**Background**

We make building kits on the 8 mm brick grid and sell them through specialist dealers to hobbyists aged 14 and over. Dealers ask for a motorized display piece that does something: a tabletop twin-barrel anti-aircraft turret that aims and fires by remote control. Owners build it themselves and later reuse the elements, so it has to fit what they already have.

**Goals**

- Aim at every bearing round the table, and from level to at least 50 degrees.
- Traverse at 20 degrees/s or more and elevate at 10 degrees/s or more.
- Hold its aim when the control is released or the power is off.
- Fire real rounds of at most 1 g each, one shot at least every 3 s, with six or more aboard.
- Put no more than 0.1 J into a shot.
- Obey the handset from any side of the table.

**Constraints**

- Volume: 5,000 kits a year.
- Factory cost: at most 120 euros a kit, packed.
- Grid 8 mm; pin holes 4.9 mm with 6.2 mm counterbores; cross axles 4.75 mm across.
- Works with our stock infrared handsets (38 kHz, four channels of two outputs) and four-way stacking plugs, 15.8 mm square and 8.1 mm high with studs.
- Supply 9 V, from cells sold in any shop; 10 W with everything running.
- Stays below 320 mm high and inside a 360 mm circle in every position, to suit dealers' display cases.
- At most 1 kg with cells.
- Stands unheld, whichever way it points.
- The structure goes together and comes apart by hand, without tools.
- Used indoors, in dry rooms.

## Design

**What the brief turns into**

There are three movements: traverse, elevation and firing. The loads are small: the weight of the upper half, an out-of-balance pair of guns, and whatever drives a 1 g round. The harder cases are a motor stalled against a stop and leads that must follow a turning column.

**1. Two guns on a narrow column**

A fork outside the guns would need arms more than 136 mm apart, on a turntable only 62 mm across its teeth. Instead, one column of two upright beams, 16 mm between centres, carries the cradle in the middle. A gun sits on each side, with 112 mm between the barrels.

The circle limits barrel length. The muzzle is 156 mm ahead of the pivot, which lies 8 mm behind the turntable's axis. The outer muzzle corner therefore sweeps √(148² + 68²) = 163 mm. Barrels three grid pitches longer would leave the circle.

Rubber feet and posts stand 40 mm to each side of the middle. Even if the cradle held half the mass, its centre would have to lie 80 mm off the axis before the turret tipped sideways.

**2. Three motors within 10 W**

Two medium gear motors (275 rpm at 0.036 N m and 0.31 A) aim, and one large one (272 rpm at 0.065 N m and 0.49 A) fires both guns. Together they draw 1.11 A × 9 V = 10 W. A firing motor for each gun would take 14.4 W.

Six AA cells supply them. A 9 V block with about 1.5 ohm inside would lose 1.7 V at this current.

**3. Holding aim without brakes**

Each drive contains a single-start worm. The steepest has a lead angle of atan(3.14 / 25.1) = 7.1 degrees, below the friction angle of dry nylon on acetal, taken as at least 11 degrees. Brakes would add cost and current. The price is efficiency, estimated at 22 to 26% for the worm stages.

**4. Traverse from below**

A worm directly on the ring would also give 60:1, but its motor would lie across a leg and side frame. The motor goes low between the legs instead. Its worm turns a 16-tooth idler, then an 8-tooth gear on an upright axle; a second 8-tooth gear drives the ring's 60 teeth. Two moulded plates fix the centre distances.

- Needed: 5 N × 0.25 friction × 0.027 m = 0.034 N m, plus the twist of the leads.
- Available: 0.036 × 60 × 0.255 = 0.55 N m, at 27 degrees/s.
- Stalled at the current limit: 1.15 N m, or 1.15 / 0.030 = 38 N on a ring tooth. The 8-tooth gears are PA6.

The turntable is its own bearing: an ABS ring slides on an acetal race, held by six snap hooks. A ball bearing would add cost for a 5 N load.

**5. Elevation at a large radius**

A 40-tooth wheel on the pivot would be simple, but 0.2 mm of backlash there moves the muzzle 0.2 × 156 / 20 = 1.6 mm. A curved inside rack of 70 mm pitch radius cuts that to 0.45 mm. Worm, 20-tooth wheel, 12-tooth pinion and rack give 140:1.

- Needed: 0.4 kg × 9.81 × 0.05 m = 0.2 N m, even if the cradle were 50 mm out of balance.
- Available: 0.036 × 140 × 0.22 = 1.1 N m, at 12 degrees/s.
- Stalled: 2.3 N m, or 33 N on a tooth. Bending in the acetal pinion is about 33 / (5.6 × 1 × 0.25) = 24 MPa.

A pin in each upright runs in a groove in each face of the rack. The pins keep the teeth in mesh, and the groove ends stop the guns at level and at 60 degrees. The worm's thrust goes into a connector below and an eye above, not into the motor.

The rack's outer radius of 84 mm sets the pivot height. At 126 mm above the table, the rack clears the turntable's hub by about 1 mm.

**6. One worm, two strikers**

The firing worm turns two 40-tooth crank gears in opposite senses, half a turn apart, so the guns alternate. A peg at 16 mm radius draws each striker back 25.5 mm against a silicone band, then slips off.

- The band pulls an estimated 1.8 N at rest and 4.6 N drawn. Drawing it adds at most 3.2 N × 25.5 mm = 0.082 J, as it lies askew and stretches less than the stroke.
- Crank torque needed: 4.6 × 0.016 = 0.074 N m before friction. Available: 0.065 × 24 × 0.255 = 0.40 N m.
- Run backwards, a peg jams against its striker with 0.49 / 0.0156 = 31 N. At the end of the arm's gusset, 4.8 mm from the peg, the 2.8 × 4.2 mm section sees 31 × 4.8 / 8.2 = 18 MPa. Acetal bears this: doubled for the notch there it is 36 MPa, against a yield of about 60 MPa.
- A rubber buffer ends the stroke within 2.2 mm, at a mean of about 0.082 / 0.0022 = 37 N; the peak is estimated at 85 N.

**7. Rounds that don't stick**

The barrel is four beams round an 8.2 mm channel. A normal 7.8 mm beam could bind there when the walls are pushed fully home, so the rounds have their own mould: 7.4 mm square, 23.4 mm long, at most 0.81 g in ABS.

Each magazine holds four. A spring presses them down with 0.57 N when full and 0.2 N on the last round. The follower is 9.4 mm tall, more than the channel, so after the last round it holds the striker back.

**8. Leads through a turning column**

Two ribbon leads pass down through the turntable. Its 19.4 mm bore admits a plug end-on, whose diagonal is 17.8 mm. A slip ring would allow endless turning, but half a turn each way already reaches every bearing. A clip in the angle beam on each upright keeps its lead 3.6 mm from the elevation worm.

Three motors need two receivers of two outputs each. Their detectors sit in domes on both sides of the base and look upward. Each output is limited to 0.6 A, so three stalled motors draw 1.8 A through 2 A switchgear. A 1.25 A resettable fuse protects the cells.

**Making it**

At 5,000 kits a year the plastic elements are injection moulded. Repeating a few beams, pins and axles spreads the tooling cost.

- Beams, links, blocks, rack, turntable ring, housings: ABS. Beams and links are drafted 0.6 degrees from the middle plane and cored to a 2 mm web between their holes. Crossing holes need side slides.
- Pins, axles, larger gears, strikers, followers, turntable race: acetal. Friction pins grip on four ridges, which give when holes are slightly out of pitch.
- Worms and 8-tooth gears: PA6. The worms use split moulds.
- Feet and buffers: pressed natural rubber.
- Receiver windows: tinted polycarbonate.
- Circuit boards: FR4. Feed springs: 0.2 mm stainless wire.
- Bought: motors, plugs and leads, switches, contacts, cells, bands, screws.

**Assembly and service**

1. Solder and screw together the battery box and receivers at the works.
2. Set the traverse worm on the lower gear plate, add its motor, then the gears and the upper plate.
3. Pass both upper plugs through the loose turntable, then fit it and close the first side frame with its leg.
4. Pin the battery box to it, close the second side frame with its leg, and add the receivers.
5. Build the column round the rack; press the leads into their clips before the connector blocks the way. Fit the pinion that drives the ring last.
6. Build the cradle round the threaded worm shaft, add guns and firing motor, push the pivot axle home and fix the rack's end to the cradle.
7. Fit magazines, bands, plugs and cells. Run each movement empty first.

To reload, hold the striker back and unhook the magazine band. Lid, spring and follower lift out together.

**Check against the brief**

- Bearings and elevation: met, half a turn each way and 0 to 60 degrees.
- Speeds: met at rated motor load and a full 9 V, 27 and 12 degrees/s against 20 and 10. What cells, diode and bridges leave of that voltage has to be worked out; to be tested on tired cells.
- Holding aim: expected from the lead angles; to be tested, new and after wear.
- Rate of fire: shots at most 2.7 s apart at rated motor load and a full 9 V, against 3 s; not shown at the lower voltage. If it falls short, the two 16-tooth gears must give way to a quicker pair.
- Rounds: met, eight aboard, each under 1 g.
- Shot energy: at most 0.082 J on estimated band forces; to be tested.
- Control from any side: to be tested.
- Grid and plugs: met, 8 mm pitch, 4.9 mm holes with 6.2 mm counterbores, 4.75 mm axles; plugs 15.8 mm square and 6.4 + 1.7 = 8.1 mm high.
- Handsets: to be tested, once the receivers' control program is written.
- Supply: met, 9 V; motors and receivers would take (1.11 + 0.03) × 9 = 10.3 W at rated load, but aiming and firing ask under a third of the rated torques, and so less than 10 W.
- Height: met, 126 + 156 sin 60° + 28 cos 60° = 275 mm of 320.
- Circle: met, 2 × 163 = 326 mm of 360.
- Mass: met on an estimate of 770 g, against 1 kg; to be weighed.
- Standing unheld: met; even with the cradle 50 mm out of balance, the whole centre lies 0.4 × (50 + 8) / 0.77 = 30 mm to the side, inside the feet's 40 mm; in front the feet stand 48 mm from the axis, and behind, where the battery box adds its weight, the posts stand 80 mm from it.
- Building by hand: pins should pull out with 10 to 20 N; to be tested. Only the electrical housings have screws.
- Indoor use: met with dry, open gears and no seals.
- Cost: not costed. Parts, packing and the tools for over 80 moulded shapes have to be priced against 120 euros before release. Repeated elements, plain bearings, worms instead of brakes and no slip ring serve it.

Open weak spots: nothing stops the traverse after half a turn, so the user must turn back before the leads twist too far; the turntable needs a stop. Running the firing motor backwards stalls it; the receivers' program must block that direction. The fuse has only about 0.1 A in hand over the rated current of motors and receivers, and holds less when warm, so it needs a test in a warm box, and a larger rating if it trips there.

design.py (build123d, millimetres) builds the pieces and their assembly, and ends with product, the parts list, where each made piece names the folder of its shop programs. Its other words: bodies: what moves as one, the first standing still; joins: how the copies of a body hold; joints: a tree, each at 0 in the pose drawn; stops: copies that meet at the end of a range; couples: gears, screws, belts and cables; followers: pushed along until they touch; springs: their two ends; cables: drawn only; order: each copy with the way it comes from, and how far; show: about six seconds of the product at work; yearly: how many are made in a year; spec: the ratings, loads, sizes and flows of such a product; drives: what moves each axis; tools: tool points with their payload. Part 1 of 3:

FILE: design.py
"""Motorized twin-barrel a building kit of moulded beams, pins, cross axles and gears."""

import contextlib
import functools
import math

from build123d import *


# The brick standard: beams, pin holes, cross axles
PITCH = 8
BEAM_W = 7.8  # 7.5 in the brick standard; the rim round a counterbore has to fill
BEAM_T = 7.8
THIN_T = 3.9
BORE = 4.9
COUNTERBORE = 6.2
COUNTERBORE_DEEP = 0.85
COUNTERBORE_FLOOR = COUNTERBORE - 0.03  # one degree of draft
BORE_HALF = BEAM_T / 2 - COUNTERBORE_DEEP
RIM = 1.15  # beside a core pocket
WEB = 2.0  # left between the core pockets of the two faces
DRAFT = 0.6
SLOPE = math.tan(math.radians(DRAFT))
SHUT_OFF = 3.5  # degrees of lean where one half of a mould shuts on the other
AXLE_D = 4.75
AXLE_ARM = 1.8
SOCKET_PLAY = 0.03  # a side, between an axle or a stud and its socket; only the crush ribs grip
RIB_W, RIB_GRIP = 0.8, 0.1  # a rib's crest stands this far into the axle or stud: 0.2 across, twice what a mould scatters
PRESS = 0.06  # across, where a lip, a shoulder or a cover holds the piece as well
END_PLAY = 0.1  # a pin or axle ends this far inside its last cell
LEAD_IN = 0.4
PIN_D = BORE + PRESS  # over a friction pin's four ridges
PIN_BODY = 4.8  # between them, the standard pin's size: the ridges give where the holes of two elements are out of pitch
PIN_CORE = 3.1
PIN_LIP = 5.2  # over the lip or bead, as on the standard pin: each side gives 0.15 in a bore
PIN_TIP = 4.5
LIP_ANGLE, BEAD_ANGLE = 30, 15  # of their backs to the axis: both cam out again, with 10 to 20 N
COLLAR_D, COLLAR_T = 5.8, 1.6
GATE_FLAT = 2.5  # from a pin's axis: the flat on its collar keeps the gate's vestige off the counterbore
SLIT_W, SLIT_DEEP = 1.0, 5.5
WINDOW_W, WINDOW_L = 1.5, 12
GUIDE_NOSE = 3.4  # of the pins that run in the rack's grooves
BUSH_D, BUSH_WAIST = 7.5, 6.8  # the hubs of gears are as large
STUD_D, STUD_H = 4.8, 1.7
ROLLER_D, ROLLER_WAIST = 11, 9.6
ROLLER_OFFSET = 1.5  # off centre, so that it clears the rounds; a cross axle keeps it from turning
SOLE = 6  # from the floor to the lowest row of holes
FOOT_W, FOOT_L, FOOT_TOP = 15.8, 12.4, 4
TREAD, TREAD_Z = (10, 2.4, 1.3), (-2.6, 1)

# Gears: module 1, 20 degrees
MODULE = 1
PRESSURE_ANGLE = 20
ADDENDUM, DEDENDUM = 0.85, 1.0
TOOTH_THIN = 0.1  # off each tooth: 0.2 of backlash in a pair
FACE_W = 5.6
WORM_LEAD = math.pi * MODULE
WORM_PLAY = 0.8  # over the pitch radius: a steeper thread needs a wider groove
WORM_R, WIDE_WORM_R = 4, 6  # pitch radii
WORM_CHAMFER = 1.1  # along the axis, from root to crest: the wide worm's thread runs out without a feather edge
RING_TEETH, RACK_TEETH, CRANK_TEETH = 60, 140, 40

# Turntable; heights from the middle of its teeth
RING_Z = 39
RING_WEB = (-1.0, 1.4)
RING_RIM_R, RING_RIM_TOP = 28.5, 4
RACE_R, RACE_WALL, RACE_FLOOR = 27.5, 1.8, -10.9
HUB_R, HUB_WALL, HUB_BARB = 11.2, 1.5, 0.55
HOOKS, HOOK_ANGLE, WINDOW_ANGLE = 6, 26, 36
RACE_CORNER = 0.9  # inside, half the wall
TURN_PLAY = 0.15
LUG_AT, RING_HOLES, RACE_HOLES = 2 * PITCH, 6 * PITCH - RING_Z, 3 * PITCH - RING_Z

# Rack
RACK_HOLE_R = 10 * PITCH
RACK_OUTER_R = 84
RACK_OVERRUN = 2.6  # degrees of teeth past the front hole, so that level guns stay in mesh
RACK_BARE = 9  # degrees without teeth at the fixed end
RACK_FIX = [(-RACK_HOLE_R, 0), (-RACK_HOLE_R, -PITCH)]
RACK_HOLES, RACK_POCKET = (190.5, 196), (199, 207)  # degrees round the pivot
RACK_WEB = 1.0  # between the grooves of its two faces
TOP_ELEVATION = 60  # the grooves are as long: their ends are the stops, at level and at the top

# Traverse gear; the worm's axis lies at x = 0
IDLER_X, UPRIGHT_X = WORM_R + MODULE * 16 / 2, 3 * PITCH
CHEEK = (3, 1.6)  # beside each of the worm's blocks
EYE_T = 2.6  # the upper bearing of the elevation worm

CRANK_R = 2 * PITCH
CRANK_FACE = (-3.5, 0.8)  # the toothed disc lies low, so that the striker's arm passes over it
PEG_D, PEG_TOP = 4.8, 3.7
BARREL_Y, CRANK_Y = 7, 3  # pitches from the middle
ARM_FACE, ARM_W, ARM_TIP = 42, 4.2, 34.5  # the striker's arm, from the cradle's rear holes and its middle
ARM_GUSSET = (4.8, 7.8)  # along and across the ram
ARM_Z = (CRANK_FACE[1] + 0.2 - PITCH, PEG_TOP + 0.1 - PITCH)
RAM_W = 7.5
RAM_CORNER = 0.8  # in the striker's pockets, half the wall
RAM_NOSE, RAM_TOP = 74.5, 1.5  # drawn, the nose is 2.5 behind the rounds; the next round lies on it, well down between the walls
BALL_AT = 34
STROKE = 25.5
BALL_D, NECK_D, NECK_H = 5.6, 3.2, 2.0
NECK_Z = (COLLAR_T + NECK_H) / 2
BALL_Z = PITCH / 2 + COLLAR_T / 2 + NECK_H + BALL_D / 2 - 0.5
BALL_CORE, BALL_CORE_Z = 1.8, PITCH / 2 + COLLAR_T / 2 + NECK_H + 1
BUFFER_L, BUFFER_GIVE = 3.8, 2.2  # it stops a shot with about 85 N, in less than this
BREECH_END = 6 * PITCH - BEAM_W / 2
HEEL, ROD_DEEP = (31, BREECH_END - BUFFER_L), 6
BAND_D = 1.5  # a striker's band pulls 1.8 N at rest and 4.6 N drawn
BAND_R = (NECK_D + BAND_D) / 2
BAND_POST = (7, 5)  # in pitches: the band's fixed ball, level with the striker's
BAND_SPAN = math.hypot(BAND_POST[0] * PITCH - BALL_AT, (BARREL_Y - BAND_POST[1]) * PITCH)
ROUNDS = 4  # in each magazine
ROUND_W = 7.4  # a round's height and width: it runs free in a barrel and a magazine whose beams are pushed home
LID_PROUD = 0.4  # the magazine's lid over its walls, so that the band bears on it
LID_H, LID_LIP = 2, 1.2
LID_TOP = 3 * PITCH + BEAM_W / 2 + LID_PROUD
STACK_FOOT = RAM_TOP - 2 * PITCH
FOLLOWER = (23.4, ROUND_W, 9.4)  # taller than the barrel's channel: after the last round it holds the striker back
FOLLOWER_FLOOR = 1.0
SEAT_RIB_L = 2.4  # the ribs at the foot of the follower's cup grip the spring's end coil
SPRING_D, SPRING_WIRE, SPRING_COILS, SPRING_FREE = 3.4, 0.2, 26, 45  # 0.6 N on a full magazine, 0.2 N on the last round
SPRING_FOOT = STACK_FOOT + ROUNDS * ROUND_W + FOLLOWER_FLOOR
SPRING_L = LID_TOP - LID_H - SPRING_FOOT
FENDER_ANGLE = 18
BRACE_L, BRACE_D = 3.5, 6.6  # the length in pitches, from the strut's axle to a swinging link on the barrel

LOW = (Align.CENTER, Align.CENTER, Align.MIN)
HIGH = (Align.CENTER, Align.CENTER, Align.MAX)


def line(holes):
    return [((0, 0), (len(holes) - 1, 0), holes)]


# Flat beams as arms: from, to (in pitches) and their holes; o is a pin hole, x a cross hole
THICK = {
    **{f"Beam {n}": line("o" * n) for n in (1, 3, 5, 6, 7, 9, 11, 13, 15)},
    "Link 2": line("xx"),
    "Link 3": line("xox"),
    "Fender": line("ooox"),
    "Motor bracket": line("xooox"),
    "Angle 2x4": line("ooox") + [((0, 0), (0, 1), "oo")],
    "Angle 3x3": line("xox") + [((0, 0), (0, 2), "xox")],
    "Angle 3x5": line("ooooo") + [((0, 0), (0, 2), "ooo")],
    "Tee": [((0, -1), (0, 1), "ooo")] + line("ooo"),
    "Leg": line("xoooooo") + [((6, 0), (8, 2), "ooo"), ((8, 2), (8, 4), "oxx")],
    "Strut": line("xooo") + [((3, 0), (5, 2), "oox")],
}
THIN = {
    "Thin link 4": line("xoox"),
    "Thin link 5": line("xooox"),
    "Thin beam 5": line("ooooo"),
    "Thin angle": line("oooxx") + [((0, 0), (0, 2), "oxo")],  # its upper cross holes keep the magazine square against the band
}
# Cross blocks: small letters go through along z, capitals along y
BLOCKS = {"Block 2": "oX", "Block 3": "ooX", "Bearing block": "XoX", "Bearing post": "XoXoX",
          "Flip beam 5": "OoOoO", "Flip beam 7": "OoOoOoO", "Flip beam 11": "OoOoOoOoOoO"}
# Pins, cell by cell: p is a split pin, a a cross axle; the collar stands before the last cell
PINS = {"Pin": "pp", "Long pin": "ppp", "Axle pin": "pa", "Long axle pin": "ppa"}


def spots(arm):
    """The holes of one arm: (x, y, kind)."""
    (x0, y0), (x1, y1), holes = arm
    gaps = max(len(holes) - 1, 1)
    return [(PITCH * (x0 + (x1 - x0) * i / gaps), PITCH * (y0 + (y1 - y0) * i / gaps), kind) for i, kind in enumerate(holes)]


def cross(grow=0.0):
    """Section of the standard cross axle, larger all round by grow."""
    with BuildSketch(mode=Mode.PRIVATE) as section:
        Rectangle(PITCH, AXLE_ARM + 2 * grow)
        Rectangle(AXLE_ARM + 2 * grow, PITCH)
        Circle(AXLE_D / 2 + grow, mode=Mode.INTERSECT)
    return section.sketch


def crush_ribs(r, length):
    """Four pointed ribs in a socket for radius r: highest at z = 0, they run out at z = length."""
    wall, crest = r + SOCKET_PLAY + 0.1, r - RIB_GRIP
    with BuildPart(mode=Mode.PRIVATE) as rib:
        with BuildSketch() as foot:
            Polygon((crest, 0), (wall, -RIB_W / 2), (wall, RIB_W / 2), align=None)
        loft([foot.face(), Vertex(wall, 0, length)])
    return [Rot(0, 0, 90 * k) * rib.part for k in range(4)]


@functools.cache
def cross_socket(deep):
    """A cross hole from its waist at z = 0 to its mouth at z = deep. The cross carries the torque, and the ribs hold the axle endways."""
    with BuildPart(mode=Mode.PRIVATE) as socket:
        with BuildSketch(Plane.XY.offset(deep)):
            add(cross(deep * SLOPE + SOCKET_PLAY))
        extrude(amount=-deep, taper=DRAFT)
        add(crush_ribs(AXLE_D / 2, deep), mode=Mode.SUBTRACT)
    return socket.part


@functools.cache
def cross_hole(thick=BEAM_T):
    with BuildPart(mode=Mode.PRIVATE) as hole:
        add(cross_socket(thick / 2))
        mirror(about=Plane.XY)
    return hole.part


@functools.cache
def pin_hole(thick=BEAM_T):
    """The standard pin hole along z, with a counterbore at each face and its waist at z = 0."""
    face, floor = thick / 2 + END_PLAY / 2, thick / 2 - COUNTERBORE_DEEP
    half = [(BORE / 2 + floor * SLOPE, floor), (COUNTERBORE_FLOOR / 2, floor), (COUNTERBORE / 2, face), (0, face)]
    with BuildPart(mode=Mode.PRIVATE) as hole:
        with BuildSketch(Plane.XZ):
            Polygon(*[(r, -z) for r, z in half[::-1]], (BORE / 2, 0), *half, align=None)
        revolve(axis=Axis.Z)
    return hole.part


@functools.cache
def one_way_hole():
    """A pin hole that one core draws from its face at z = 0; the pin's lip snaps over the far edge of the wall."""
    with BuildPart(mode=Mode.PRIVATE) as hole:
        Cone(BORE / 2 + BEAM_T * SLOPE, BORE / 2, BEAM_T, align=LOW)
        Cone(COUNTERBORE / 2, COUNTERBORE_FLOOR / 2, COUNTERBORE_DEEP, align=LOW)
    return hole.part


def bearing(length):
    """A plain bore for a cross axle to turn in, along z, with its waist at z = 0 and a lead-in at each end."""
    r, face = BORE / 2 + length / 2 * SLOPE, length / 2
    half = [(r, face - LEAD_IN), (r + LEAD_IN, face), (0, face)]
    with BuildPart(mode=Mode.PRIVATE) as hole:
        with BuildSketch(Plane.XZ):
            Polygon(*[(x, -z) for x, z in half[::-1]], (BORE / 2, 0), *half, align=None)
        revolve(axis=Axis.Z)
    return hole.part


def rounded_pocket(mouth, deep, corner):
    """A drafted pocket behind the sketch of its mouth, with round corners at its sides and its floor."""
    rim = mouth.face()
    with BuildPart(mode=Mode.PRIVATE) as pocket:
        extrude(rim, amount=-deep, taper=DRAFT)
        fillet(pocket.edges().filter_by(lambda edge: not rim.is_inside(edge.center())), corner)
    return pocket.part


def core_pockets(pairs):
    """The pairs of pockets between neighbouring holes."""
    with BuildSketch(mode=Mode.PRIVATE) as pockets:
        for a, b in pairs:
            a, b = Vector(a[:2]), Vector(b[:2])
            with Locations((a + b) / 2):
                Rectangle((b - a).length - 4, BEAM_W - 2 * RIM, rotation=math.degrees(math.atan2((b - a).Y, (b - a).X)))
        with Locations(*{spot[:2] for pair in pairs for spot in pair}):
            Circle(COUNTERBORE / 2 + 1, mode=Mode.SUBTRACT)
    return pockets.sketch


def beam(name, foot=()):
    """A flat beam about z = 0, its first hole at the origin, drafted from its middle plane; foot: corners of what its outline gains."""
    arms, thick = (THICK[name], BEAM_T) if name in THICK else (THIN[name], THIN_T)
    rows = [spots(arm) for arm in arms]
    holes = sorted({spot for row in rows for spot in row})
    square = name not in ("Leg", "Strut")  # a square corner has room for one pocket only
    pairs = [pair for k, row in enumerate(rows) for pair in list(zip(row, row[1:]))[square and k > 0:]]
    with BuildPart() as part:
        with BuildSketch():
            for row in rows:
                if len(row) == 1:
                    Circle(BEAM_W / 2)
                else:
                    SlotCenterPoint((Vector(row[0][:2]) + Vector(row[-1][:2])) / 2, row[-1][:2], BEAM_W)
            if foot:
                Polygon(*foot, align=None)
        extrude(amount=thick / 2, taper=DRAFT)
        if pairs:
            with BuildSketch(Plane.XY.offset(thick / 2)):
                add(core_pockets(pairs))
            extrude(amount=-(thick - WEB) / 2, taper=DRAFT, mode=Mode.SUBTRACT)
        mirror(about=Plane.XY)
        for kind, hole in (("o", pin_hole(thick)), ("x", cross_hole(thick))):
            if at := [spot[:2] for spot in holes if spot[2] == kind]:
                with Locations(*at):
                    add(hole, mode=Mode.SUBTRACT)
    return part.part


def block(name):
    """A beam whose holes cross each other; each end is round about its own hole."""
    holes = spots(line(BLOCKS[name])[0])
    length = holes[-1][0]
    pairs = [(a, b) for a, b in zip(holes, holes[1:]) if a[2].islower() and b[2].islower()]
    with BuildPart() as part:
        with BuildSketch():
            with Locations((length / 2, 0)):
                Rectangle(length, BEAM_W)
            for x, _, kind in (holes[0], holes[-1]):
                with Locations((x, 0)):
                    Circle(BEAM_W / 2) if kind.islower() else Rectangle(PITCH, BEAM_W)
        extrude(amount=BEAM_T / 2, taper=DRAFT)
        if pairs:
            with BuildSketch(Plane.XY.offset(BEAM_T / 2)):
                add(core_pockets(pairs))
            extrude(amount=-(BEAM_T - WEB) / 2, taper=DRAFT, mode=Mode.SUBTRACT)
        mirror(about=Plane.XY)
        for (x, _, kind), way in ((holes[0], -1), (holes[-1], 1)):
            if kind.isupper():
                with BuildSketch(Plane.XZ):
                    with Locations((x + way * PITCH / 2, 0)):
                        Rectangle(PITCH, 2 * PITCH)
                    with Locations((x, 0)):
                        Circle(BEAM_T / 2, mode=Mode.SUBTRACT)
                extrude(amount=PITCH, both=True, mode=Mode.SUBTRACT)
        for x, _, kind in holes:
            with Locations(Location((x, 0, 0), (90 * kind.isupper(), 0, 0))):
                add(pin_hole() if kind in "oO" else cross_hole(), mode=Mode.SUBTRACT)
    return part.part


def make_beam_1(): return beam("Beam 1")
def make_beam_3(): return beam("Beam 3")
def make_beam_5(): return beam("Beam 5")
def make_beam_6(): return beam("Beam 6")
def make_beam_7(): return beam("Beam 7")
def make_beam_9(): return beam("Beam 9")
def make_beam_11(): return beam("Beam 11")
def make_beam_13(): return beam("Beam 13")
def make_beam_15(): return beam("Beam 15")
def make_link_2(): return beam("Link 2")
def make_link_3(): return beam("Link 3")
def make_fender(): return beam("Fender")
def make_angle_2x4(): return beam("Angle 2x4")
def make_angle_3x3(): return beam("Angle 3x3")
def make_angle_3x5(): return beam("Angle 3x5")
def make_tee(): return beam("Tee")
def make_leg(): return beam("Leg")
def make_strut(): return beam("Strut")
def make_thin_link_4(): return beam("Thin link 4")
def make_thin_link_5(): return beam("Thin link 5")
def make_thin_beam_5(): return beam("Thin beam 5")
def make_thin_angle(): return beam("Thin angle")
def make_block_2(): return block("Block 2")
def make_block_3(): return block("Block 3")
def make_bearing_block(): return block("Bearing block")
def make_bearing_post(): return block("Bearing post")
def make_flip_beam_5(): return block("Flip beam 5")
def make_flip_beam_7(): return block("Flip beam 7")
def make_flip_beam_11(): return block("Flip beam 11")


def make_elbow():
    """Four cells along x and one along y: holes along z at the corner and the end, along y between them, along x in the short arm."""
    with BuildPart() as part:
        with BuildSketch():
            SlotCenterPoint((1.5 * PITCH, 0), (0, 0), BEAM_W)
            with Locations((0, 0.75 * PITCH - END_PLAY / 2)):
                Rectangle(BEAM_W, 1.5 * PITCH - END_PLAY)
        extrude(amount=BEAM_T / 2, taper=DRAFT, both=True)
        with Locations((0, 0, 0), (3 * PITCH, 0, 0)):
            add(pin_hole(), mode=Mode.SUBTRACT)
        with Locations(*[Location((k * PITCH, 0, 0), (90, 0, 0)) for k in (1, 2)]):
            add(pin_hole(), mode=Mode.SUBTRACT)
        with Locations(Location((0, PITCH, 0), (0, -90, 0))):
            Cone(BORE / 2, BORE / 2 + PITCH * SLOPE, PITCH, mode=Mode.SUBTRACT)
    return part.part


def make_motor_bracket():
    """Between the masts: a cross hole at each end, one of them on the pivot. The foot's pin hole, along x, takes the elevation motor;
    the eye beyond it is the worm shaft's upper bearing, and takes the worm's thrust from the bush"""
    x0, x1, toe, shaft = 3.5 * PITCH + 0.15, 4.5 * PITCH - 0.15, 1.5 * PITCH - END_PLAY, 2 * PITCH
    foot = [(x0, 0), (x1, 0), (x1, shaft + BEAM_T / 2), (x1 - EYE_T, shaft + BEAM_T / 2), (x1 - EYE_T, shaft - BORE / 2 - 2 * LEAD_IN), (x0, toe)]
    with BuildPart() as part:
        add(beam("Motor bracket", foot))
        with BuildSketch(Plane.YZ.offset(x0)):
            with Locations((shaft + PITCH / 2, 0)):
                Rectangle(PITCH, 2 * PITCH)
            with Locations((shaft, 0)):
                Circle(BEAM_T / 2, mode=Mode.SUBTRACT)
        extrude(amount=PITCH, mode=Mode.SUBTRACT)
        with Locations(Location((4 * PITCH, PITCH, 0), (0, 90, 0))):
            add(pin_hole(), mode=Mode.SUBTRACT)
        with Locations(Location((x1 - EYE_T / 2, shaft, 0), (0, 90, 0))):
            add(bearing(EYE_T + 0.1), mode=Mode.SUBTRACT)
    return part.part


def gear_plate(tower):
    """Across the base, from side frame to side frame; the worm lies under it. It sets the traverse gear's centre distances: it holds the bores of
    idler and upright, and its cheeks hold the worm's two blocks. The tower carries the upright up to its pinion"""
    half, reach = UPRIGHT_X + BEAM_T / 2, PITCH + BEAM_W / 2
    pockets = [(-UPRIGHT_X - 2, -18.2), (-17, -11.4), (-10.2, -4.6), (-3.4, 3.4), (4.6, IDLER_X - 3.8), (IDLER_X + 3.8, UPRIGHT_X - 4.2)]
    with BuildPart() as part:
        with BuildSketch():
            Rectangle(2 * half, BEAM_W)
            with GridLocations(2 * UPRIGHT_X, 1, 2, 1):
                Rectangle(BEAM_T, 2 * reach)
            with GridLocations(BEAM_W + 0.1 + CHEEK[0], 1, 2, 1):
                Rectangle(CHEEK[0], BEAM_W + 2 * CHEEK[1])
            fillet(vertices().filter_by(lambda corner: abs(abs(corner.Y) - BEAM_W / 2) < 0.01), 0.3)
        extrude(amount=BEAM_T / 2, taper=DRAFT)
        with BuildSketch(Plane.XY.offset(BEAM_T / 2)):
            for x0, x1 in pockets:
                with Locations(((x0 + x1) / 2, 0)):
                    Rectangle(x1 - x0, BEAM_W - 2 * RIM - 0.6)
        extrude(amount=-(BEAM_T - WEB) / 2, taper=DRAFT, mode=Mode.SUBTRACT)
        mirror(about=Plane.XY)
        chamfer(part.edges().filter_by(Axis.X).filter_by(lambda edge: abs(edge.center().Y) > PITCH and abs(edge.center().Z) > 1), 1.2)
        if tower:
            with BuildSketch(Plane.XY.offset(BEAM_T / 2)):
                with Locations((UPRIGHT_X, 0)):
                    Circle(BEAM_T / 2 - 0.05)
            extrude(amount=tower, taper=DRAFT)
        with Locations((0, 0, -PITCH)):
            Cylinder(WORM_R + ADDENDUM + 0.3, 2 * PITCH, rotation=(90, 0, 0), mode=Mode.SUBTRACT)
        for x, rise in ((IDLER_X, 0), (UPRIGHT_X, tower)):
            with Locations((x, 0, rise / 2)):
                add(bearing(BEAM_T + rise), mode=Mode.SUBTRACT)
        with Locations(*[Location((s * (half - BEAM_T), y * PITCH, 0), (0, 90 * s, 0)) for s in (1, -1) for y in (1, -1)]):
            add(cross_socket(BEAM_T), mode=Mode.SUBTRACT)
    return part.part


def make_lower_gear_plate(): return gear_plate(0)
def make_upper_gear_plate(): return gear_plate(PITCH)


def make_brace():
    """A round bar along x with an eye at each end, cored from both faces."""
    length = BRACE_L * PITCH
    with BuildPart() as part:
        with Locations((length / 2, 0)):
            Cylinder(BRACE_D / 2, length, rotation=(0, 90, 0))
        with BuildSketch():
            with Locations((0, 0), (length, 0)):
                Circle(BEAM_W / 2)
        extrude(amount=BEAM_T / 2, taper=DRAFT, both=True)
        for face in (Plane.XY, -Plane.XY):
            with BuildSketch(face.offset(BEAM_T / 2)):
                with Locations((length / 2, 0)):
                    SlotOverall(length - PITCH - 0.4, 2)
            extrude(amount=-(BEAM_T - WEB) / 2, taper=DRAFT, mode=Mode.SUBTRACT)
        with Locations((0, 0, 0), (length, 0, 0)):
            add(pin_hole(), mode=Mode.SUBTRACT)
    return part.part


def make_connector():
    """Joins two cross axles in line along x; a shaft runs through its middle along z."""
    with BuildPart() as part:
        Cylinder(BUSH_D / 2 - 0.2, 3 * PITCH - 2 * END_PLAY, rotation=(0, 90, 0))
        with BuildSketch():
            Circle(BEAM_T / 2)
        extrude(amount=BEAM_T / 2, taper=DRAFT, both=True)
        add(pin_hole(), mode=Mode.SUBTRACT)
        with Locations(*[Location((way * PITCH / 2, 0, 0), (0, way * 90, 0)) for way in (1, -1)]):
            add(cross_socket(PITCH), mode=Mode.SUBTRACT)
    return part.part


def slit(root, length=SLIT_DEEP):
    """Through a pin along x, from its root at z = root down past the tip."""
    with BuildPart(mode=Mode.PRIVATE) as wedge:
        with BuildSketch(Plane.XY.offset(root)):
            Rectangle(PITCH, SLIT_W)
        extrude(amount=-length - 0.2, taper=-DRAFT)
    return wedge.part


def ridge(rows, turn):
    """A lip or bead: two rings of the bore's size, set off to both sides of the slit, so that it is round when it passes a bore.
    rows: (how far under the crest, z)."""
    with BuildPart(mode=Mode.PRIVATE) as ring:
        with BuildSketch(Plane.XZ):
            Polygon(*[(BORE / 2 - under, z) for under, z in rows], (0, rows[-1][1]), (0, rows[0][1]), align=None)
        revolve(axis=Axis.Z)
    return [Rot(0, 0, turn + way) * Pos((PIN_LIP - BORE) / 2, 0) * ring.part for way in (90, -90)]


@functools.cache
def shank(cells, nose=0):
    """A hollow pin that hangs from the middle of its collar at z = 0; it grips on four ridges, and the lip of its split end snaps into the far counterbore.
    A long one has a bead between its cells, on walls that a window across the slit sets free. A half one is slit by its piece.
    With a nose it ends in a plain running stub, and is tight all round, to stand true."""
    end, rise, r = END_PLAY - cells * PITCH, (PIN_LIP - PIN_D) / 2, (PIN_D if nose else PIN_BODY) / 2
    tip, turn, sunk = end - nose, 90 * (cells > 1), PIN_LIP / 2 - r + 0.1
    lip, bead = (rise / math.tan(math.radians(slant)) for slant in (LIP_ANGLE, BEAD_ANGLE))
    edge = -(cells - 0.5) * PITCH - BORE_HALF
    stub = [(AXLE_D / 2, tip + LEAD_IN), (AXLE_D / 2, end)] if nose else []
    with BuildPart(mode=Mode.PRIVATE) as part:
        with BuildSketch(Plane.XZ):
            Polygon((0, 0), (0, tip), (PIN_TIP / 2, tip), *stub, (r, end + LEAD_IN), (r, -COLLAR_T / 2), (COLLAR_D / 2, -COLLAR_T / 2), (COLLAR_D / 2, 0), align=None)
        revolve(axis=Axis.Z)
        if not nose:
            with BuildSketch():
                with PolarLocations(0, 4, start_angle=45):
                    Polygon((PIN_D / 2, 0), (r - 0.06, RIB_W / 2), (r - 0.06, -RIB_W / 2), align=None)
            extrude(amount=edge - lip)
            add(ridge([(LEAD_IN, tip + 0.02), (0, edge - lip - 0.08), (0, edge - lip), (sunk, edge - lip + lip * sunk / rise)], turn))
        if cells > 1:
            crest = PITCH / 2 - BORE_HALF - bead
            add(ridge([(under, way * z - PITCH) for way in (-1, 1) for under, z in ((0, crest), (sunk, crest + bead * sunk / rise))[::way]], 0))
            with Locations((0, 0, -PITCH)):
                Box(PITCH, WINDOW_W, WINDOW_L, mode=Mode.SUBTRACT)
        Cone(PIN_CORE / 2, PIN_CORE / 2 + tip * SLOPE, -tip, align=HIGH, mode=Mode.SUBTRACT)
        if cells >= 1 and not nose:
            add(slit(tip + SLIT_DEEP), rotation=(0, 0, turn), mode=Mode.SUBTRACT)
    return part.part


@functools.cache
def rod(cells):
    """A cross axle along z; its first cell lies about z = 0."""
    z0, z1 = END_PLAY - PITCH / 2, (cells - 0.5) * PITCH - END_PLAY
    with BuildPart(mode=Mode.PRIVATE) as part:
        with BuildSketch(Plane.XY.offset(z0)):
            add(cross())
        extrude(amount=z1 - z0)
        with BuildSketch(Plane.XZ):
            for z, way in ((z0, 1), (z1, -1)):
                Polygon(*[(AXLE_D / 2 - LEAD_IN, z), (AXLE_D / 2 + 1, z), (AXLE_D / 2 + 1, z + way * (1 + LEAD_IN))][::way], align=None)
        revolve(axis=Axis.Z, mode=Mode.SUBTRACT)
    return part.part


def gate_flat(collar):
    """What the +y side of a collar about z = collar loses."""
    with BuildPart(mode=Mode.PRIVATE) as flat:
        with Locations((0, GATE_FLAT + 1, collar)):
            Box(COLLAR_D, 2, COLLAR_T + 0.2)
    return flat.part


def pin(name):
    """A pin along z; its first cell lies about z = 0."""
    cells = PINS[name]
    collar = (len(cells) - 1.5) * PITCH
    with BuildPart() as part:
        with Locations((0, 0, collar)):
            add(shank(len(cells) - 1))
            if cells[-1] == "p":
                add(shank(1), rotation=(180, 0, 0))
            else:
                Cylinder(COLLAR_D / 2, END_PLAY, align=LOW)
        if cells[-1] == "a":
            with Locations((0, 0, collar + PITCH / 2)):
                add(rod(1))
            with Locations((0, 0, collar)):
                Cylinder(PIN_CORE / 2, COLLAR_T / 2, align=HIGH)
        add(gate_flat(collar), mode=Mode.SUBTRACT)
    return part.part


def make_pin(): return pin("Pin")
def make_long_pin(): return pin("Long pin")
def make_axle_pin(): return pin("Axle pin")
def make_long_axle_pin(): return pin("Long axle pin")


def make_guide_pin():
    """A long pin whose nose runs in a groove of the rack."""
    with BuildPart() as part:
        with Locations((0, 0, 1.5 * PITCH)):
            add(shank(2, GUIDE_NOSE))
            add(shank(1), rotation=(180, 0, 0))
        add(gate_flat(1.5 * PITCH), mode=Mode.SUBTRACT)
    return part.part


def make_half_pin():
    """Joins two thin beams. Its slits cross, so that each can run past the collar."""
    root = END_PLAY - PITCH / 2 + SLIT_DEEP
    with BuildPart() as part:
        with Locations(Rot(0, 0, 0), Rot(180, 0, 90)):
            add(shank(0.5))
            add(slit(root), mode=Mode.SUBTRACT)
        add(gate_flat(0), mode=Mode.SUBTRACT)
    return part.part


def ball():
    """A ball on a neck that takes a band; it stands above the cell about z = 0."""
    with BuildPart(mode=Mode.PRIVATE) as part:
        with Locations((0, 0, PITCH / 2 + COLLAR_T / 2)):
            Cylinder(NECK_D / 2, NECK_H + 1, align=LOW)
        with Locations((0, 0, BALL_Z)):
            Sphere(BALL_D / 2)
        with Locations((0, 0, BALL_CORE_Z)):
            Cone(BALL_CORE / 2, BALL_CORE / 2 + BALL_D * SLOPE, BALL_D, align=LOW, mode=Mode.SUBTRACT)
        split(bisect_by=Plane.XY.offset(BALL_CORE_Z + BALL_D - 2), keep=Keep.BOTTOM)
    return part.part


def ball_pin(cells):
    with BuildPart() as part:
        with Locations((0, 0, PITCH / 2)):
            add(shank(cells))
            Cylinder(COLLAR_D / 2, COLLAR_T / 2, align=LOW)
            if cells < 1:
                add(slit(COLLAR_T / 2), mode=Mode.SUBTRACT)
        add(ball())
    return part.part


def make_ball_pin(): return ball_pin(1)
def make_half_ball_pin(): return ball_pin(0.5)


def make_ball_axle():
    with BuildPart() as part:
        add(rod(1))
        with Locations((0, 0, PITCH / 2 - END_PLAY)):
            Cylinder(COLLAR_D / 2, COLLAR_T / 2 + END_PLAY, align=LOW)
        add(ball())
    return part.part


def make_post():
    """A pin with a hollow round foot that reaches the floor from the second row of holes."""
    foot = PITCH / 2 + SOLE
    with BuildPart() as part:
        with BuildSketch(Plane.XZ):
            with Locations((0, PITCH / 2)):
                Polygon((1.5, 0), (BUSH_D / 2, 0), (BUSH_D / 2, foot - 2), (3.3, foot - 2), (3.3, foot), (2.3, foot), (2.1, 1.4), (1.5, 1.4), align=None)
        revolve(axis=Axis.Z)
        with Locations((0, 0, PITCH / 2)):
            add(shank(1))
    return part.part


def make_eye_pin():
    """A pin along z with a pin hole across its head, along x."""
    with BuildPart() as part:
        with BuildSketch(Plane.YZ):
            with Locations((0, PITCH)):
                Circle(BEAM_W / 2)
        extrude(amount=BEAM_T / 2, taper=DRAFT, both=True)
        with Locations((0, 0, PITCH / 2)):
            add(shank(1))
            Cylinder(COLLAR_D / 2, 2, align=LOW)
        with Locations(Location((0, 0, PITCH), (0, 90, 0))):
            add(pin_hole(), mode=Mode.SUBTRACT)
    return part.part


def axle(cells, stop=False):
    with BuildPart() as part:
        add(rod(cells))
        if stop:
            with Locations((0, 0, (cells - 0.5) * PITCH - END_PLAY)):
                Cylinder(BUSH_WAIST / 2, 1, align=LOW)
    return part.part


def make_axle_2(): return axle(2)
def make_axle_3(): return axle(3)
def make_axle_4(): return axle(4)
def make_axle_5(): return axle(5)
def make_axle_7(): return axle(7)
def make_axle_8(): return axle(8)
def make_axle_9(): return axle(9)
def make_stop_axle_4(): return axle(4, stop=True)
def make_stop_axle_5(): return axle(5, stop=True)
def make_stop_axle_10(): return axle(10, stop=True)


def spool(length, outer, waist, flange):
    """Half the section of a bush or roller."""
    with BuildSketch(Plane.XZ, mode=Mode.PRIVATE) as section:
        half = [(waist / 2, length / 2 - flange - 0.3), (outer / 2, length / 2 - flange), (outer / 2, length / 2), (0, length / 2)]
        Polygon(*[(r, -z) for r, z in half[::-1]], *half, align=None)
    return section.sketch


def bush(length):
    with BuildPart() as part:
        revolve(spool(length, BUSH_D, BUSH_WAIST, 1.1), axis=Axis.Z)
        add(cross_hole(length), mode=Mode.SUBTRACT)
    return part.part


def make_bush(): return bush(BEAM_T)
def make_half_bush(): return bush(THIN_T)


def make_buffer():
    """A rubber ring on the striker's guide rod"""
    with BuildPart() as part:
        with BuildSketch():
            Circle(BUSH_D / 2)
        extrude(amount=BUFFER_L / 2, taper=DRAFT, both=True)
        add(cross_hole(BUFFER_L), mode=Mode.SUBTRACT)
    return part.part


def make_roller():
    with BuildPart() as part:
        revolve(spool(BEAM_T, ROLLER_D, ROLLER_WAIST, 1.8), axis=Axis.Z)
        for face in (Plane.XY, -Plane.XY):
            with BuildSketch(face.offset(BEAM_T / 2)):
                Circle(ROLLER_WAIST / 2 - 1)
                with Locations((-ROLLER_OFFSET, 0)):
                    Circle(BUSH_WAIST / 2, mode=Mode.SUBTRACT)
            extrude(amount=-(BEAM_T - WEB) / 2, taper=DRAFT, mode=Mode.SUBTRACT)
        with Locations((-ROLLER_OFFSET, 0, 0)):
            add(cross_hole(), mode=Mode.SUBTRACT)
    return part.part


def toothed(teeth, outer=ADDENDUM, inner=DEDENDUM, thin=TOOTH_THIN):
    """An involute wheel's outline with a tooth on +x."""
    pitch_r, alpha = MODULE * teeth / 2, math.radians(PRESSURE_ANGLE)
    base_r, tip_r, root_r = pitch_r * math.cos(alpha), pitch_r + outer, pitch_r - inner

    def half(r):
        slant = math.acos(min(base_r / r, 1))
        return math.degrees((math.pi * MODULE / 2 - thin) / 2 / pitch_r + math.tan(alpha) - alpha - math.tan(slant) + slant)

    def at(r, angle):
        return Vector(r, 0).rotate(Axis.Z, angle)

    foot_r, step = max(base_r, root_r), 360 / teeth
    flank = (foot_r, (foot_r + tip_r) / 2, tip_r)
    edges = []
    for k in range(teeth):
        for way in (-1, 1):
            edges.append(Edge.make_three_point_arc(*[at(r, k * step + way * half(r)) for r in flank]))
            if foot_r > root_r:
                edges.append(Edge.make_line(*[at(r, k * step + way * half(r)) for r in (root_r, foot_r)]))
        edges.append(Edge.make_line(at(tip_r, k * step - half(tip_r)), at(tip_r, k * step + half(tip_r))))
        edges.append(Edge.make_line(at(root_r, k * step + half(root_r)), at(root_r, (k + 1) * step - half(root_r))))
    outline = Face(Wire(edges))
    return outline if outline.normal_at().Z > 0 else -outline


def gear(teeth):
    root_r = MODULE * teeth / 2 - DEDENDUM
    with BuildPart() as part:
        extrude(toothed(teeth), amount=FACE_W / 2 if root_r > BUSH_D / 2 else BEAM_T / 2, both=True)
        if root_r > BUSH_D / 2:
            Cylinder(BUSH_D / 2, BEAM_T)
        if root_r > 8:
            with BuildSketch(Plane.XY.offset(FACE_W / 2), Plane.XY.offset(-WEB / 2)):
                Circle(root_r - 1.4)
                Circle(BUSH_D / 2, mode=Mode.SUBTRACT)
            extrude(amount=-(FACE_W - WEB) / 2, mode=Mode.SUBTRACT)
        elif root_r > 6:
            with BuildSketch():
                with PolarLocations(root_r - 2.6, 4, start_angle=45):
                    Circle(1.6)
            extrude(amount=BEAM_T / 2, taper=-DRAFT, both=True, mode=Mode.SUBTRACT)
        add(cross_hole(), mode=Mode.SUBTRACT)
    return part.part


def make_gear_8(): return gear(8)
def make_gear_12(): return gear(12)
def make_gear_16(): return gear(16)
def make_gear_20(): return gear(20)


def make_crank_gear():
    """Forty teeth, and on +x the peg that draws the striker back."""
    z0, z1 = CRANK_FACE
    root_r = MODULE * CRANK_TEETH / 2 - DEDENDUM
    with BuildPart() as part:
        with BuildSketch(Plane.XY.offset(z0)):
            add(toothed(CRANK_TEETH))
        extrude(amount=z1 - z0)
        with BuildSketch(Plane.XY.offset(z0)):
            Circle(root_r - 1.6)
            Circle(BUSH_D / 2, mode=Mode.SUBTRACT)
        extrude(amount=z1 - z0 - WEB, mode=Mode.SUBTRACT)
        Cylinder(BUSH_D / 2, BEAM_T)
        with Locations((CRANK_R, 0, z1)):
            Cylinder(PEG_D / 2, PEG_TOP - z1, align=LOW)
        with Locations((CRANK_R, 0, PEG_TOP)):
            Cylinder(1.1, PEG_TOP - z1, align=HIGH, mode=Mode.SUBTRACT)
        with PolarLocations(1.4 * PITCH, 8, start_angle=22.5):
            Hole(BORE / 2)
        add(cross_hole(), mode=Mode.SUBTRACT)
    return part.part


def worm(pitch_r, length, run_out=0):
    """One start, right-handed; the groove's middle passes +x at z = 0."""
    slope, over = math.tan(math.radians(PRESSURE_ANGLE)), ADDENDUM + 0.3
    gap = (WORM_LEAD / 2 + WORM_PLAY / pitch_r) / 2
    turns = math.ceil(length / 2 / WORM_LEAD + 0.5)
    with BuildPart(mode=Mode.PRIVATE) as groove:
        with BuildSketch(Plane.XZ):
            Polygon((pitch_r - DEDENDUM, DEDENDUM * slope - gap), (pitch_r + over, -gap - over * slope),
                    (pitch_r + over, gap + over * slope), (pitch_r - DEDENDUM, gap - DEDENDUM * slope), align=None)
        sweep(path=Edge.make_helix(WORM_LEAD, WORM_LEAD, pitch_r), is_frenet=True)
    with BuildPart() as part:
        Cylinder(pitch_r + ADDENDUM, length, rotation=(0, 0, 100))
        if run_out:
            for end in part.faces().filter_by(Axis.Z):
                chamfer(end.edges(), ADDENDUM + DEDENDUM + 0.1, run_out, reference=end)
        for k in range(-turns, turns):
            with Locations((0, 0, k * WORM_LEAD)):
                add(groove.part, mode=Mode.SUBTRACT)
        add(cross_hole(length), mode=Mode.SUBTRACT)
    return part.part


def make_short_worm(): return worm(WORM_R, BEAM_T)
def make_long_worm(): return worm(WORM_R, BEAM_T + PITCH)
def make_wide_worm(): return worm(WIDE_WORM_R, BEAM_T, WORM_CHAMFER)


def lug(root, holes):
    """A turntable's lug on +y, from z = root to past three pin holes at z = holes. The pins' lips snap over its inner face."""
    way = math.copysign(1, holes - root)
    y0, y1 = LUG_AT - BORE_HALF, LUG_AT + BEAM_T / 2
    with BuildPart(mode=Mode.PRIVATE) as part:
        with BuildSketch(Plane.XY.offset(root)):
            with Locations((0, (y0 + y1) / 2)):
                Rectangle(2 * PITCH + BEAM_T, y1 - y0)
        extrude(amount=holes - root + way * BEAM_T / 2, taper=DRAFT)
        fillet(part.edges().filter_by(Axis.Y).group_by(Axis.Z)[-1 if way > 0 else 0], 3.5)
        with Locations(*[Location((k * PITCH, y1, holes), (90, 0, 0)) for k in (-1, 0, 1)]):
            add(one_way_hole(), mode=Mode.SUBTRACT)
    return part.part


def lug_pockets(face, holes):
    """Cored from the turntable's other face to under the lugs' holes."""
    way = math.copysign(1, holes - face)
    with BuildPart(mode=Mode.PRIVATE) as pockets:
        with BuildSketch(Plane.XY.offset(face)):
            with GridLocations(1, 2 * LUG_AT + COUNTERBORE_DEEP, 1, 2):
                Rectangle(2 * PITCH + 4, 3.4)
        extrude(amount=holes - face - way * (BORE / 2 + 1.2), taper=DRAFT)
    return pockets.part


def make_turntable_ring():
    """The turning half: sixty teeth, and two lugs for the column."""
    with BuildPart() as part:
        extrude(toothed(RING_TEETH), amount=FACE_W / 2, both=True)
        with Locations((0, 0, FACE_W / 2)):
            Cone(RING_RIM_R, RING_RIM_R - 0.5, RING_RIM_TOP - FACE_W / 2, align=LOW)
        with Locations((0, 0, RING_WEB[1])):
            Cone(RING_RIM_R - 2.2, RING_RIM_R - 2, RING_RIM_TOP - RING_WEB[1], align=LOW, mode=Mode.SUBTRACT)
        with Locations((0, 0, RING_WEB[0])):
            Cylinder(RACE_R + TURN_PLAY, FACE_W, align=HIGH, mode=Mode.SUBTRACT)
        Hole(HUB_R + TURN_PLAY)
        with PolarLocations(0, 2):
            add(lug(RING_WEB[1], RING_HOLES))
        add(lug_pockets(RING_WEB[0], RING_HOLES), mode=Mode.SUBTRACT)
    return part.part


def hook_windows():
    """Under each of the hub's hooks the floor is open, for the core that forms the catch; its three free sides lean, to shut on the other half."""
    height, back = RING_WEB[1] + TURN_PLAY - RACE_FLOOR, HUB_R - 0.3
    with BuildPart(mode=Mode.PRIVATE) as windows:
        with BuildSketch(Plane.XY.offset(RACE_FLOOR)):
            for k in range(HOOKS):
                middle = (k + 0.5) * 360 / HOOKS
                add(sector(back - 1, HUB_R + 1.6, middle - WINDOW_ANGLE / 2, middle + WINDOW_ANGLE / 2))
        extrude(amount=height, taper=SHUT_OFF)
        with Locations((0, 0, RACE_FLOOR)):
            Cone(back, back + height * SLOPE, height, align=LOW, mode=Mode.SUBTRACT)
    return windows.part


def make_turntable_race():
    """The fixed half: the ring runs on its rim, and the slit hub's hooks snap through the ring's open centre."""
    floor, rim, catch = RACE_FLOOR + WEB, RING_WEB[0] - 0.05, RING_WEB[1] + TURN_PLAY
    lean, bore = 0.15, HUB_R - HUB_WALL
    with BuildPart(mode=Mode.PRIVATE) as hook:
        with BuildSketch(Plane.XZ):
            Polygon((HUB_R - 1, catch), (HUB_R + HUB_BARB, catch), (HUB_R + HUB_BARB, catch + 0.6), (HUB_R - 0.2, catch + 2.3), (HUB_R - 1, catch + 2.3), align=None)
        revolve(axis=Axis.Z, revolution_arc=HOOK_ANGLE)
    with BuildPart() as part:
        with BuildSketch(Plane.XZ):
            Polygon((bore, RACE_FLOOR), (RACE_R + lean / 2, RACE_FLOOR), (RACE_R - lean / 3, rim), (RACE_R - RACE_WALL, rim), (RACE_R - RACE_WALL - lean, floor),
                    (HUB_R + lean, floor), (HUB_R, catch + 1), (HUB_R - 0.3, catch + 2.4), (bore + lean, catch + 2.4), align=None)
            fillet(vertices().group_by(Axis.Y)[1], RACE_CORNER)
        revolve(axis=Axis.Z)
        with PolarLocations(0, HOOKS, start_angle=180 / HOOKS - HOOK_ANGLE / 2):
            add(hook.part)
        add(hook_windows(), mode=Mode.SUBTRACT)
        with BuildSketch(Plane.XY.offset(catch + 2.4)):
            with PolarLocations(HUB_R, HOOKS):
                Rectangle(6, 2.4)
        extrude(amount=-11, taper=1, mode=Mode.SUBTRACT)
        with PolarLocations(0, 2):
            add(lug(RACE_FLOOR, RACE_HOLES))
        add(lug_pockets(floor, RACE_HOLES), mode=Mode.SUBTRACT)
    return part.part


def sector(r0, r1, start, end):
    with BuildSketch(mode=Mode.PRIVATE) as ring:
        Circle(r1)
        Circle(r0, mode=Mode.SUBTRACT)
        Polygon((0, 0), *[Vector(2 * r1, 0).rotate(Axis.Z, angle) for angle in (start, (start + end) / 2, end)], align=None, mode=Mode.INTERSECT)
    return ring.sketch

def make_rack():
    """A quarter ring about the origin from -x to -y, with inside teeth; a gap lies on -y.
    A guide pin of each mast runs in a groove of each face, 16 from the pinion: they hold the teeth in mesh, and stop on the grooves' ends."""
    pitch_r = MODULE * RACK_TEETH / 2
    back_r, first, last = pitch_r + DEDENDUM + 1, 180 + RACK_BARE, 270 + RACK_OVERRUN - 0.15
    eye_r, face = RACK_OUTER_R - RACK_HOLE_R, Plane.XY.offset(BEAM_T / 2)
    deep = (BEAM_T - RACK_WEB) / 2
    with BuildPart() as part:
        with BuildSketch():
            add(sector(back_r, RACK_OUTER_R, first, 270))
            add(sector(back_r, RACK_HOLE_R, 270, last))
            add(sector(RACK_HOLE_R - eye_r, RACK_OUTER_R, 180, first))
            with PolarLocations(RACK_HOLE_R, 2, start_angle=180, angular_range=180):
                Circle(eye_r)
        extrude(amount=BEAM_T / 2, taper=DRAFT)
        with BuildSketch(face):  # core pockets
            add(sector(back_r + 1.2, RACK_HOLE_R - 4.2, first + 1, last - 1.2))
            add(sector(RACK_HOLE_R - BORE / 2, RACK_HOLE_R + BORE / 2, *RACK_POCKET))
        extrude(amount=-(BEAM_T - WEB) / 2, taper=DRAFT, mode=Mode.SUBTRACT)
        with BuildSketch(face):
            with BuildLine():
                way = CenterArc((0, 0), RACK_HOLE_R, 270 - TOP_ELEVATION, TOP_ELEVATION)
            SlotArc(way, BORE + deep * SLOPE)
        extrude(amount=-deep, taper=DRAFT, mode=Mode.SUBTRACT)
        mirror(about=Plane.XY)
        with BuildSketch():
            add(sector(pitch_r - ADDENDUM, back_r + 0.5, first + 0.2, last - 0.1))
            add(toothed(RACK_TEETH, DEDENDUM, ADDENDUM + 0.2, -TOOTH_THIN), mode=Mode.SUBTRACT)
        extrude(amount=FACE_W / 2, both=True)
        with Locations(*[Vector(RACK_HOLE_R, 0).rotate(Axis.Z, angle) for angle in RACK_HOLES]):
            add(pin_hole(), mode=Mode.SUBTRACT)
        with Locations((0, -RACK_HOLE_R)):
            Hole(BORE / 2 - 0.2)
        with Locations(*RACK_FIX):
            add(cross_hole(), mode=Mode.SUBTRACT)
    return part.part


def striker_arm():
    """The outline of the left striker's arm, with a gusset at its root."""
    half, back = RAM_W / 2, ARM_FACE - ARM_W
    tip, root = ARM_TIP - BARREL_Y * PITCH, 0.5 - half
    with BuildSketch(mode=Mode.PRIVATE) as outline:
        Polygon((back - ARM_GUSSET[0], root), (back, -half - ARM_GUSSET[1]), (back, tip), (ARM_FACE, tip), (ARM_FACE, -half - 3), (HEEL[1] - 0.2, root), align=None)
    return outline.sketch


def striker(side):
    """In the cradle's x, about the barrel's axis: the ram, its head with the socket for the ball, the heel that holds the guide rod
    and bears on the buffer, and the arm that the crank peg draws back."""
    half, wing, floor = RAM_W / 2, BREECH_END - BUFFER_GIVE, 1.6 - RAM_W / 2
    with BuildPart() as part:
        with BuildSketch(Plane.XY.offset(-half)):
            Polygon((BALL_AT, -half), (RAM_NOSE - 1, -half), (RAM_NOSE, 1 - half), (RAM_NOSE, half - 1), (RAM_NOSE - 1, half), (wing, half),
                    (wing, PITCH + half), (wing - 2, PITCH + half), (BALL_AT - 2.5, 2.7), align=None)
            with Locations((BALL_AT, 0)):
                Circle(half)
        extrude(amount=half + BEAM_T / 2, taper=DRAFT)
        with BuildSketch(Plane.XZ):
            Polygon((wing, PITCH), (wing, BEAM_T / 2), (wing + 2, RAM_TOP), (RAM_NOSE - 1.5, RAM_TOP), (RAM_NOSE + 1.5, RAM_TOP - 1.5), (RAM_NOSE + 1.5, PITCH), align=None)
        extrude(amount=half + 1, both=True, mode=Mode.SUBTRACT)
        with BuildSketch(Plane.XY.offset(-half)):
            with Locations((sum(HEEL) / 2, 0)):
                Rectangle(HEEL[1] - HEEL[0], RAM_W)
        extrude(amount=-PITCH, taper=DRAFT)
        chamfer(part.edges().group_by(Axis.Z)[0].sort_by(Axis.X)[0], 3)
        with BuildSketch(Plane.XY.offset(ARM_Z[0])):
            add(striker_arm())
        extrude(amount=ARM_Z[1] - ARM_Z[0])
        with BuildSketch(Plane.XY.offset(RAM_TOP), mode=Mode.PRIVATE) as mouth:
            with Locations((58.4, 0)):
                Rectangle(5.6, RAM_W - 3.6)
        pocket = rounded_pocket(mouth.sketch, RAM_TOP - floor, RAM_CORNER)
        with GridLocations(7, 1, 4, 1):
            add(pocket, mode=Mode.SUBTRACT)
        with BuildSketch(Plane.XY.offset(BEAM_T / 2), mode=Mode.PRIVATE) as mouth:
            Polygon((37.6, -2.2), (wing - 1.2, -2.2), (wing - 1.2, 10.6), (36, 5.6), (36, 3.6), (37.6, 2.2), align=None)
        add(rounded_pocket(mouth.sketch, BEAM_T / 2 - floor, RAM_CORNER), mode=Mode.SUBTRACT)
        with Locations((BALL_AT, 0, -BEAM_T / 2)):
            add(cross_socket(BEAM_T), mode=Mode.SUBTRACT)
        with Locations(Location((HEEL[1] - ROD_DEEP, 0, -PITCH), (0, 90, 0))):
            add(cross_socket(ROD_DEEP), mode=Mode.SUBTRACT)
        if side < 0:
            mirror(about=Plane.XZ, mode=Mode.REPLACE)
    return part.part


def make_left_striker(): return striker(1)
def make_right_striker(): return striker(-1)


def make_round():
    """A slim beam with three plain holes, the first at the origin; its broken edges slide past the magazine's seams"""
    holes = spots(line("ooo")[0])
    with BuildPart() as part:
        with BuildSketch():
            SlotCenterPoint(holes[1][:2], holes[2][:2], ROUND_W)
        extrude(amount=ROUND_W / 2, taper=DRAFT)
        chamfer(part.edges().group_by(Axis.Z)[-1], 0.3)
        with BuildSketch(Plane.XY.offset(ROUND_W / 2)):
            add(core_pockets(list(zip(holes, holes[1:]))))
        extrude(amount=-(ROUND_W - WEB) / 2, taper=DRAFT, mode=Mode.SUBTRACT)
        with Locations(*[spot[:2] for spot in holes]):
            Cone(BORE / 2, BORE / 2 + ROUND_W * SLOPE, ROUND_W, align=LOW, mode=Mode.SUBTRACT)
        mirror(about=Plane.XY)
    return part.part


def make_magazine_lid():
    """Its top lies on y = 0. The flared ends seat on the round tops of the magazine's end walls; the spigot guides the spring, and grips its end coil."""
    seat = 2 * PITCH - BEAM_W / math.sqrt(2) + BEAM_W / 2 + LID_PROUD - 0.02  # a flare at 45 degrees, run on, meets y = 0 at seat
    end, inner = [(seat - LID_LIP, 0), (seat - LID_LIP, -LID_LIP), (seat - LID_H, -LID_H)], SPRING_D / 2 - SPRING_WIRE
    with BuildPart() as part:
        with BuildSketch():
            Polygon(*[(-x, y) for x, y in end], *end[::-1], align=None)
        extrude(amount=BEAM_T / 2, taper=DRAFT, both=True)
        with Locations(Location((0, 0.1 - LID_H, 0), (90, 0, 0))):
            Cylinder(inner + PRESS / 2, 1, align=LOW)
            Cone(inner - 0.1, inner - 0.3, SPRING_L - 0.4, align=LOW)
    return part.part


def make_follower():
    """Stands on z = 0 and presses on the top round. Its cup grips the spring's end, so that it lifts out with the lid for reloading"""
    length, width, height = FOLLOWER
    with BuildPart() as part:
        with BuildSketch(Plane.XY.offset(height)):
            RectangleRounded(length, width, 0.8)
        extrude(amount=-height, taper=DRAFT)
        chamfer(part.edges().group_by(Axis.Z)[0], 0.3)
        with BuildSketch(Plane.XY.offset(height)):
            Circle(SPRING_D / 2 + 0.15)
            with GridLocations(14, 1, 2, 1):
                RectangleRounded(7, width - 2.4, 0.6)
        extrude(amount=FOLLOWER_FLOOR - height, taper=DRAFT, mode=Mode.SUBTRACT)
        with Locations((0, 0, FOLLOWER_FLOOR)):
            add(crush_ribs(SPRING_D / 2, SEAT_RIB_L))
    return part.part


def make_feed_spring():
    with BuildPart() as part:
        Cylinder(SPRING_D / 2, SPRING_L, align=LOW)
        Hole(SPRING_D / 2 - SPRING_WIRE)
    return part.part


def make_foot():
    """A rubber shoe with a tread, round the leg's last hole at the origin; its cross axle runs along x."""
    with BuildPart() as part:
        with BuildSketch(Plane.XY.offset(FOOT_TOP)):
            Rectangle(FOOT_W, FOOT_L)
            chamfer(vertices(), 2.2)
        extrude(amount=-SOLE - FOOT_TOP, taper=DRAFT)
        chamfer(part.edges().group_by(Axis.Z)[0], 1)
        with BuildSketch(Plane.XY.offset(FOOT_TOP)):
            Rectangle(PITCH + 0.1, BEAM_W + 0.3)
        extrude(amount=-FOOT_TOP - BEAM_W / 2 - 0.05, taper=DRAFT, mode=Mode.SUBTRACT)
        with Locations(*[Location((way * 3.5, 0, 0), (0, 90 * way, 0)) for way in (1, -1)]):
            add(cross_socket(FOOT_W / 2 - 3), mode=Mode.SUBTRACT)
        with Locations(*[(x * FOOT_W / 2, y * FOOT_L / 2, z) for x in (1, -1) for y in (1, -1) for z in TREAD_Z]):
            Box(*TREAD, mode=Mode.SUBTRACT)
    return part.part


def make_striker_band():
    """Stretched round two ball pins, at the origin and on +x."""
    with BuildPart() as part:
        with BuildSketch(Plane.XZ):
            with Locations((BAND_R, 0)):
                Circle(BAND_D / 2)
        revolve(axis=Axis.Z)
        split(bisect_by=Plane.YZ, keep=Keep.BOTTOM)
        with BuildSketch(Plane.YZ):
            with Locations((BAND_R, 0), (-BAND_R, 0)):
                Circle(BAND_D / 2)
        extrude(amount=BAND_SPAN / 2)
        mirror(about=Plane.YZ.offset(BAND_SPAN / 2))
    return part.part


# Gear motors, bought as units. The output points to +z from the face at z = 0, the lead leaves at +y.
MOTOR_R = 11.8
MOTOR_WALL = 1.1
MEDIUM_L, MEDIUM_NOSE = 47.8, 17
LARGE_L, LARGE_NOSE, LARGE_R = 55.8, 21, 15.6
GEAR_RING = (-19, -8)
SUN_R, PLANET_R = 2.0, 3.2
STAGE_RATIO = 2 + 2 * PLANET_R / SUN_R
CAN_FRONT, CAN_L, CAN_D, CAN_FLAT = -19.2, 25, 20, 15
LEAD_W, LEAD_T = 6.4, 1.5  # four-core ribbon
WIRE_D = 1.0  # 0.25 mm2


def face_holes():
    """Four pin holes round the output, as the brick standard has them."""
    with BuildPart(mode=Mode.PRIVATE) as holes:
        with Locations((0, 0, -PITCH / 2)):
            with PolarLocations(PITCH, 4):
                add(pin_hole())
            Cylinder(3.6, PITCH + 1)
    return holes.part


def make_medium_nose():
    with BuildPart() as part:
        with Locations((0, 0, -END_PLAY)):
            Cylinder(MOTOR_R, MEDIUM_NOSE - END_PLAY, align=HIGH)
        with Locations((0, -MOTOR_R + 1, -MEDIUM_NOSE + 6)):
            Box(15.8, 2, MEDIUM_L - MEDIUM_NOSE + 6, align=HIGH)
        with Locations((0, 0, END_PLAY - PITCH)):
            Cylinder(MOTOR_R - MOTOR_WALL, GEAR_RING[1] - CAN_FRONT + END_PLAY, align=HIGH, mode=Mode.SUBTRACT)
        add(face_holes(), mode=Mode.SUBTRACT)
    return part.part


def make_medium_shell():
    corner_r = MOTOR_R + 1.2
    with BuildPart() as part:
        with BuildSketch(Plane.XY.offset(-MEDIUM_L)):
            Circle(corner_r)
            Rectangle(2 * MOTOR_R, 2 * MOTOR_R, mode=Mode.INTERSECT)
        extrude(amount=MEDIUM_L - MEDIUM_NOSE + 8)
        chamfer(part.edges().group_by(Axis.Z)[0], 0.8)
        with Locations((0, 0, -MEDIUM_NOSE)):
            Cylinder(MOTOR_R + 0.02, 10, align=LOW, mode=Mode.SUBTRACT)
        for plane in (Plane.XZ, Plane.YZ):  # four fingers lap over the nose
            with BuildSketch(plane):
                Polygon((-5, -MEDIUM_NOSE), (5, -MEDIUM_NOSE), (7, 8 - MEDIUM_NOSE), (-7, 8 - MEDIUM_NOSE), align=None)
            extrude(amount=corner_r, both=True, mode=Mode.SUBTRACT)
        with Locations((0, 0, MOTOR_WALL + 0.4 - MEDIUM_L)):
            Cylinder(MOTOR_R - MOTOR_WALL, MEDIUM_L, align=LOW, mode=Mode.SUBTRACT)
        with Locations((0, -MOTOR_R + 1, -MEDIUM_L)):
            Box(15.84, 2.04, MEDIUM_L, align=LOW, mode=Mode.SUBTRACT)
        with Locations((0, 0, -MEDIUM_L)):
            Box(12, 14, 0.8, mode=Mode.SUBTRACT)
        with Locations((0, MOTOR_R - 2.6, -MEDIUM_L)):
            Box(LEAD_W + 0.6, LEAD_T + 0.5, 6, mode=Mode.SUBTRACT)
        with Locations((MOTOR_R, 0, -MEDIUM_NOSE - 3), (-MOTOR_R, 0, -MEDIUM_NOSE - 3)):
            Box(1.2, 2.4, 2.4, mode=Mode.SUBTRACT)
        with PolarLocations(corner_r, 4, start_angle=45):
            with Locations((0, 0, -MEDIUM_L)):
                Box(1, 2.4, MEDIUM_L - MEDIUM_NOSE, align=LOW, mode=Mode.SUBTRACT)
    return part.part


def make_large_nose():
    """A neck with an upright pin hole at each corner of its face, and a stepped collar."""
    neck = 15
    corners = [Location((x * PITCH, y * PITCH, -PITCH / 2), (-90 * y, 0, 0)) for x in (1, -1) for y in (1, -1)]
    with BuildPart() as part:
        with BuildSketch(Plane.XZ):
            Polygon((0, -END_PLAY), (0, -LARGE_NOSE), (LARGE_R, -LARGE_NOSE), (LARGE_R, 2 - LARGE_NOSE), (MOTOR_R + 1.6, -neck), (MOTOR_R, -neck), (MOTOR_R, -END_PLAY), align=None)
        revolve(axis=Axis.Z)
        with BuildSketch():
            Rectangle(2 * LARGE_R + 2, 2 * MOTOR_R + 0.1)
        extrude(amount=-LARGE_NOSE, mode=Mode.INTERSECT)
        with Locations(*corners):
            Cylinder(BEAM_W / 2, BEAM_T)
        with Locations(*[corner * Pos(0, 0, 1) for corner in corners]):
            add(pin_hole(BEAM_T - 1.9), mode=Mode.SUBTRACT)
        with Locations((0, 0, END_PLAY - PITCH)):
            Cylinder(MOTOR_R - MOTOR_WALL, LARGE_NOSE, align=HIGH, mode=Mode.SUBTRACT)
        add(face_holes(), mode=Mode.SUBTRACT)
    return part.part
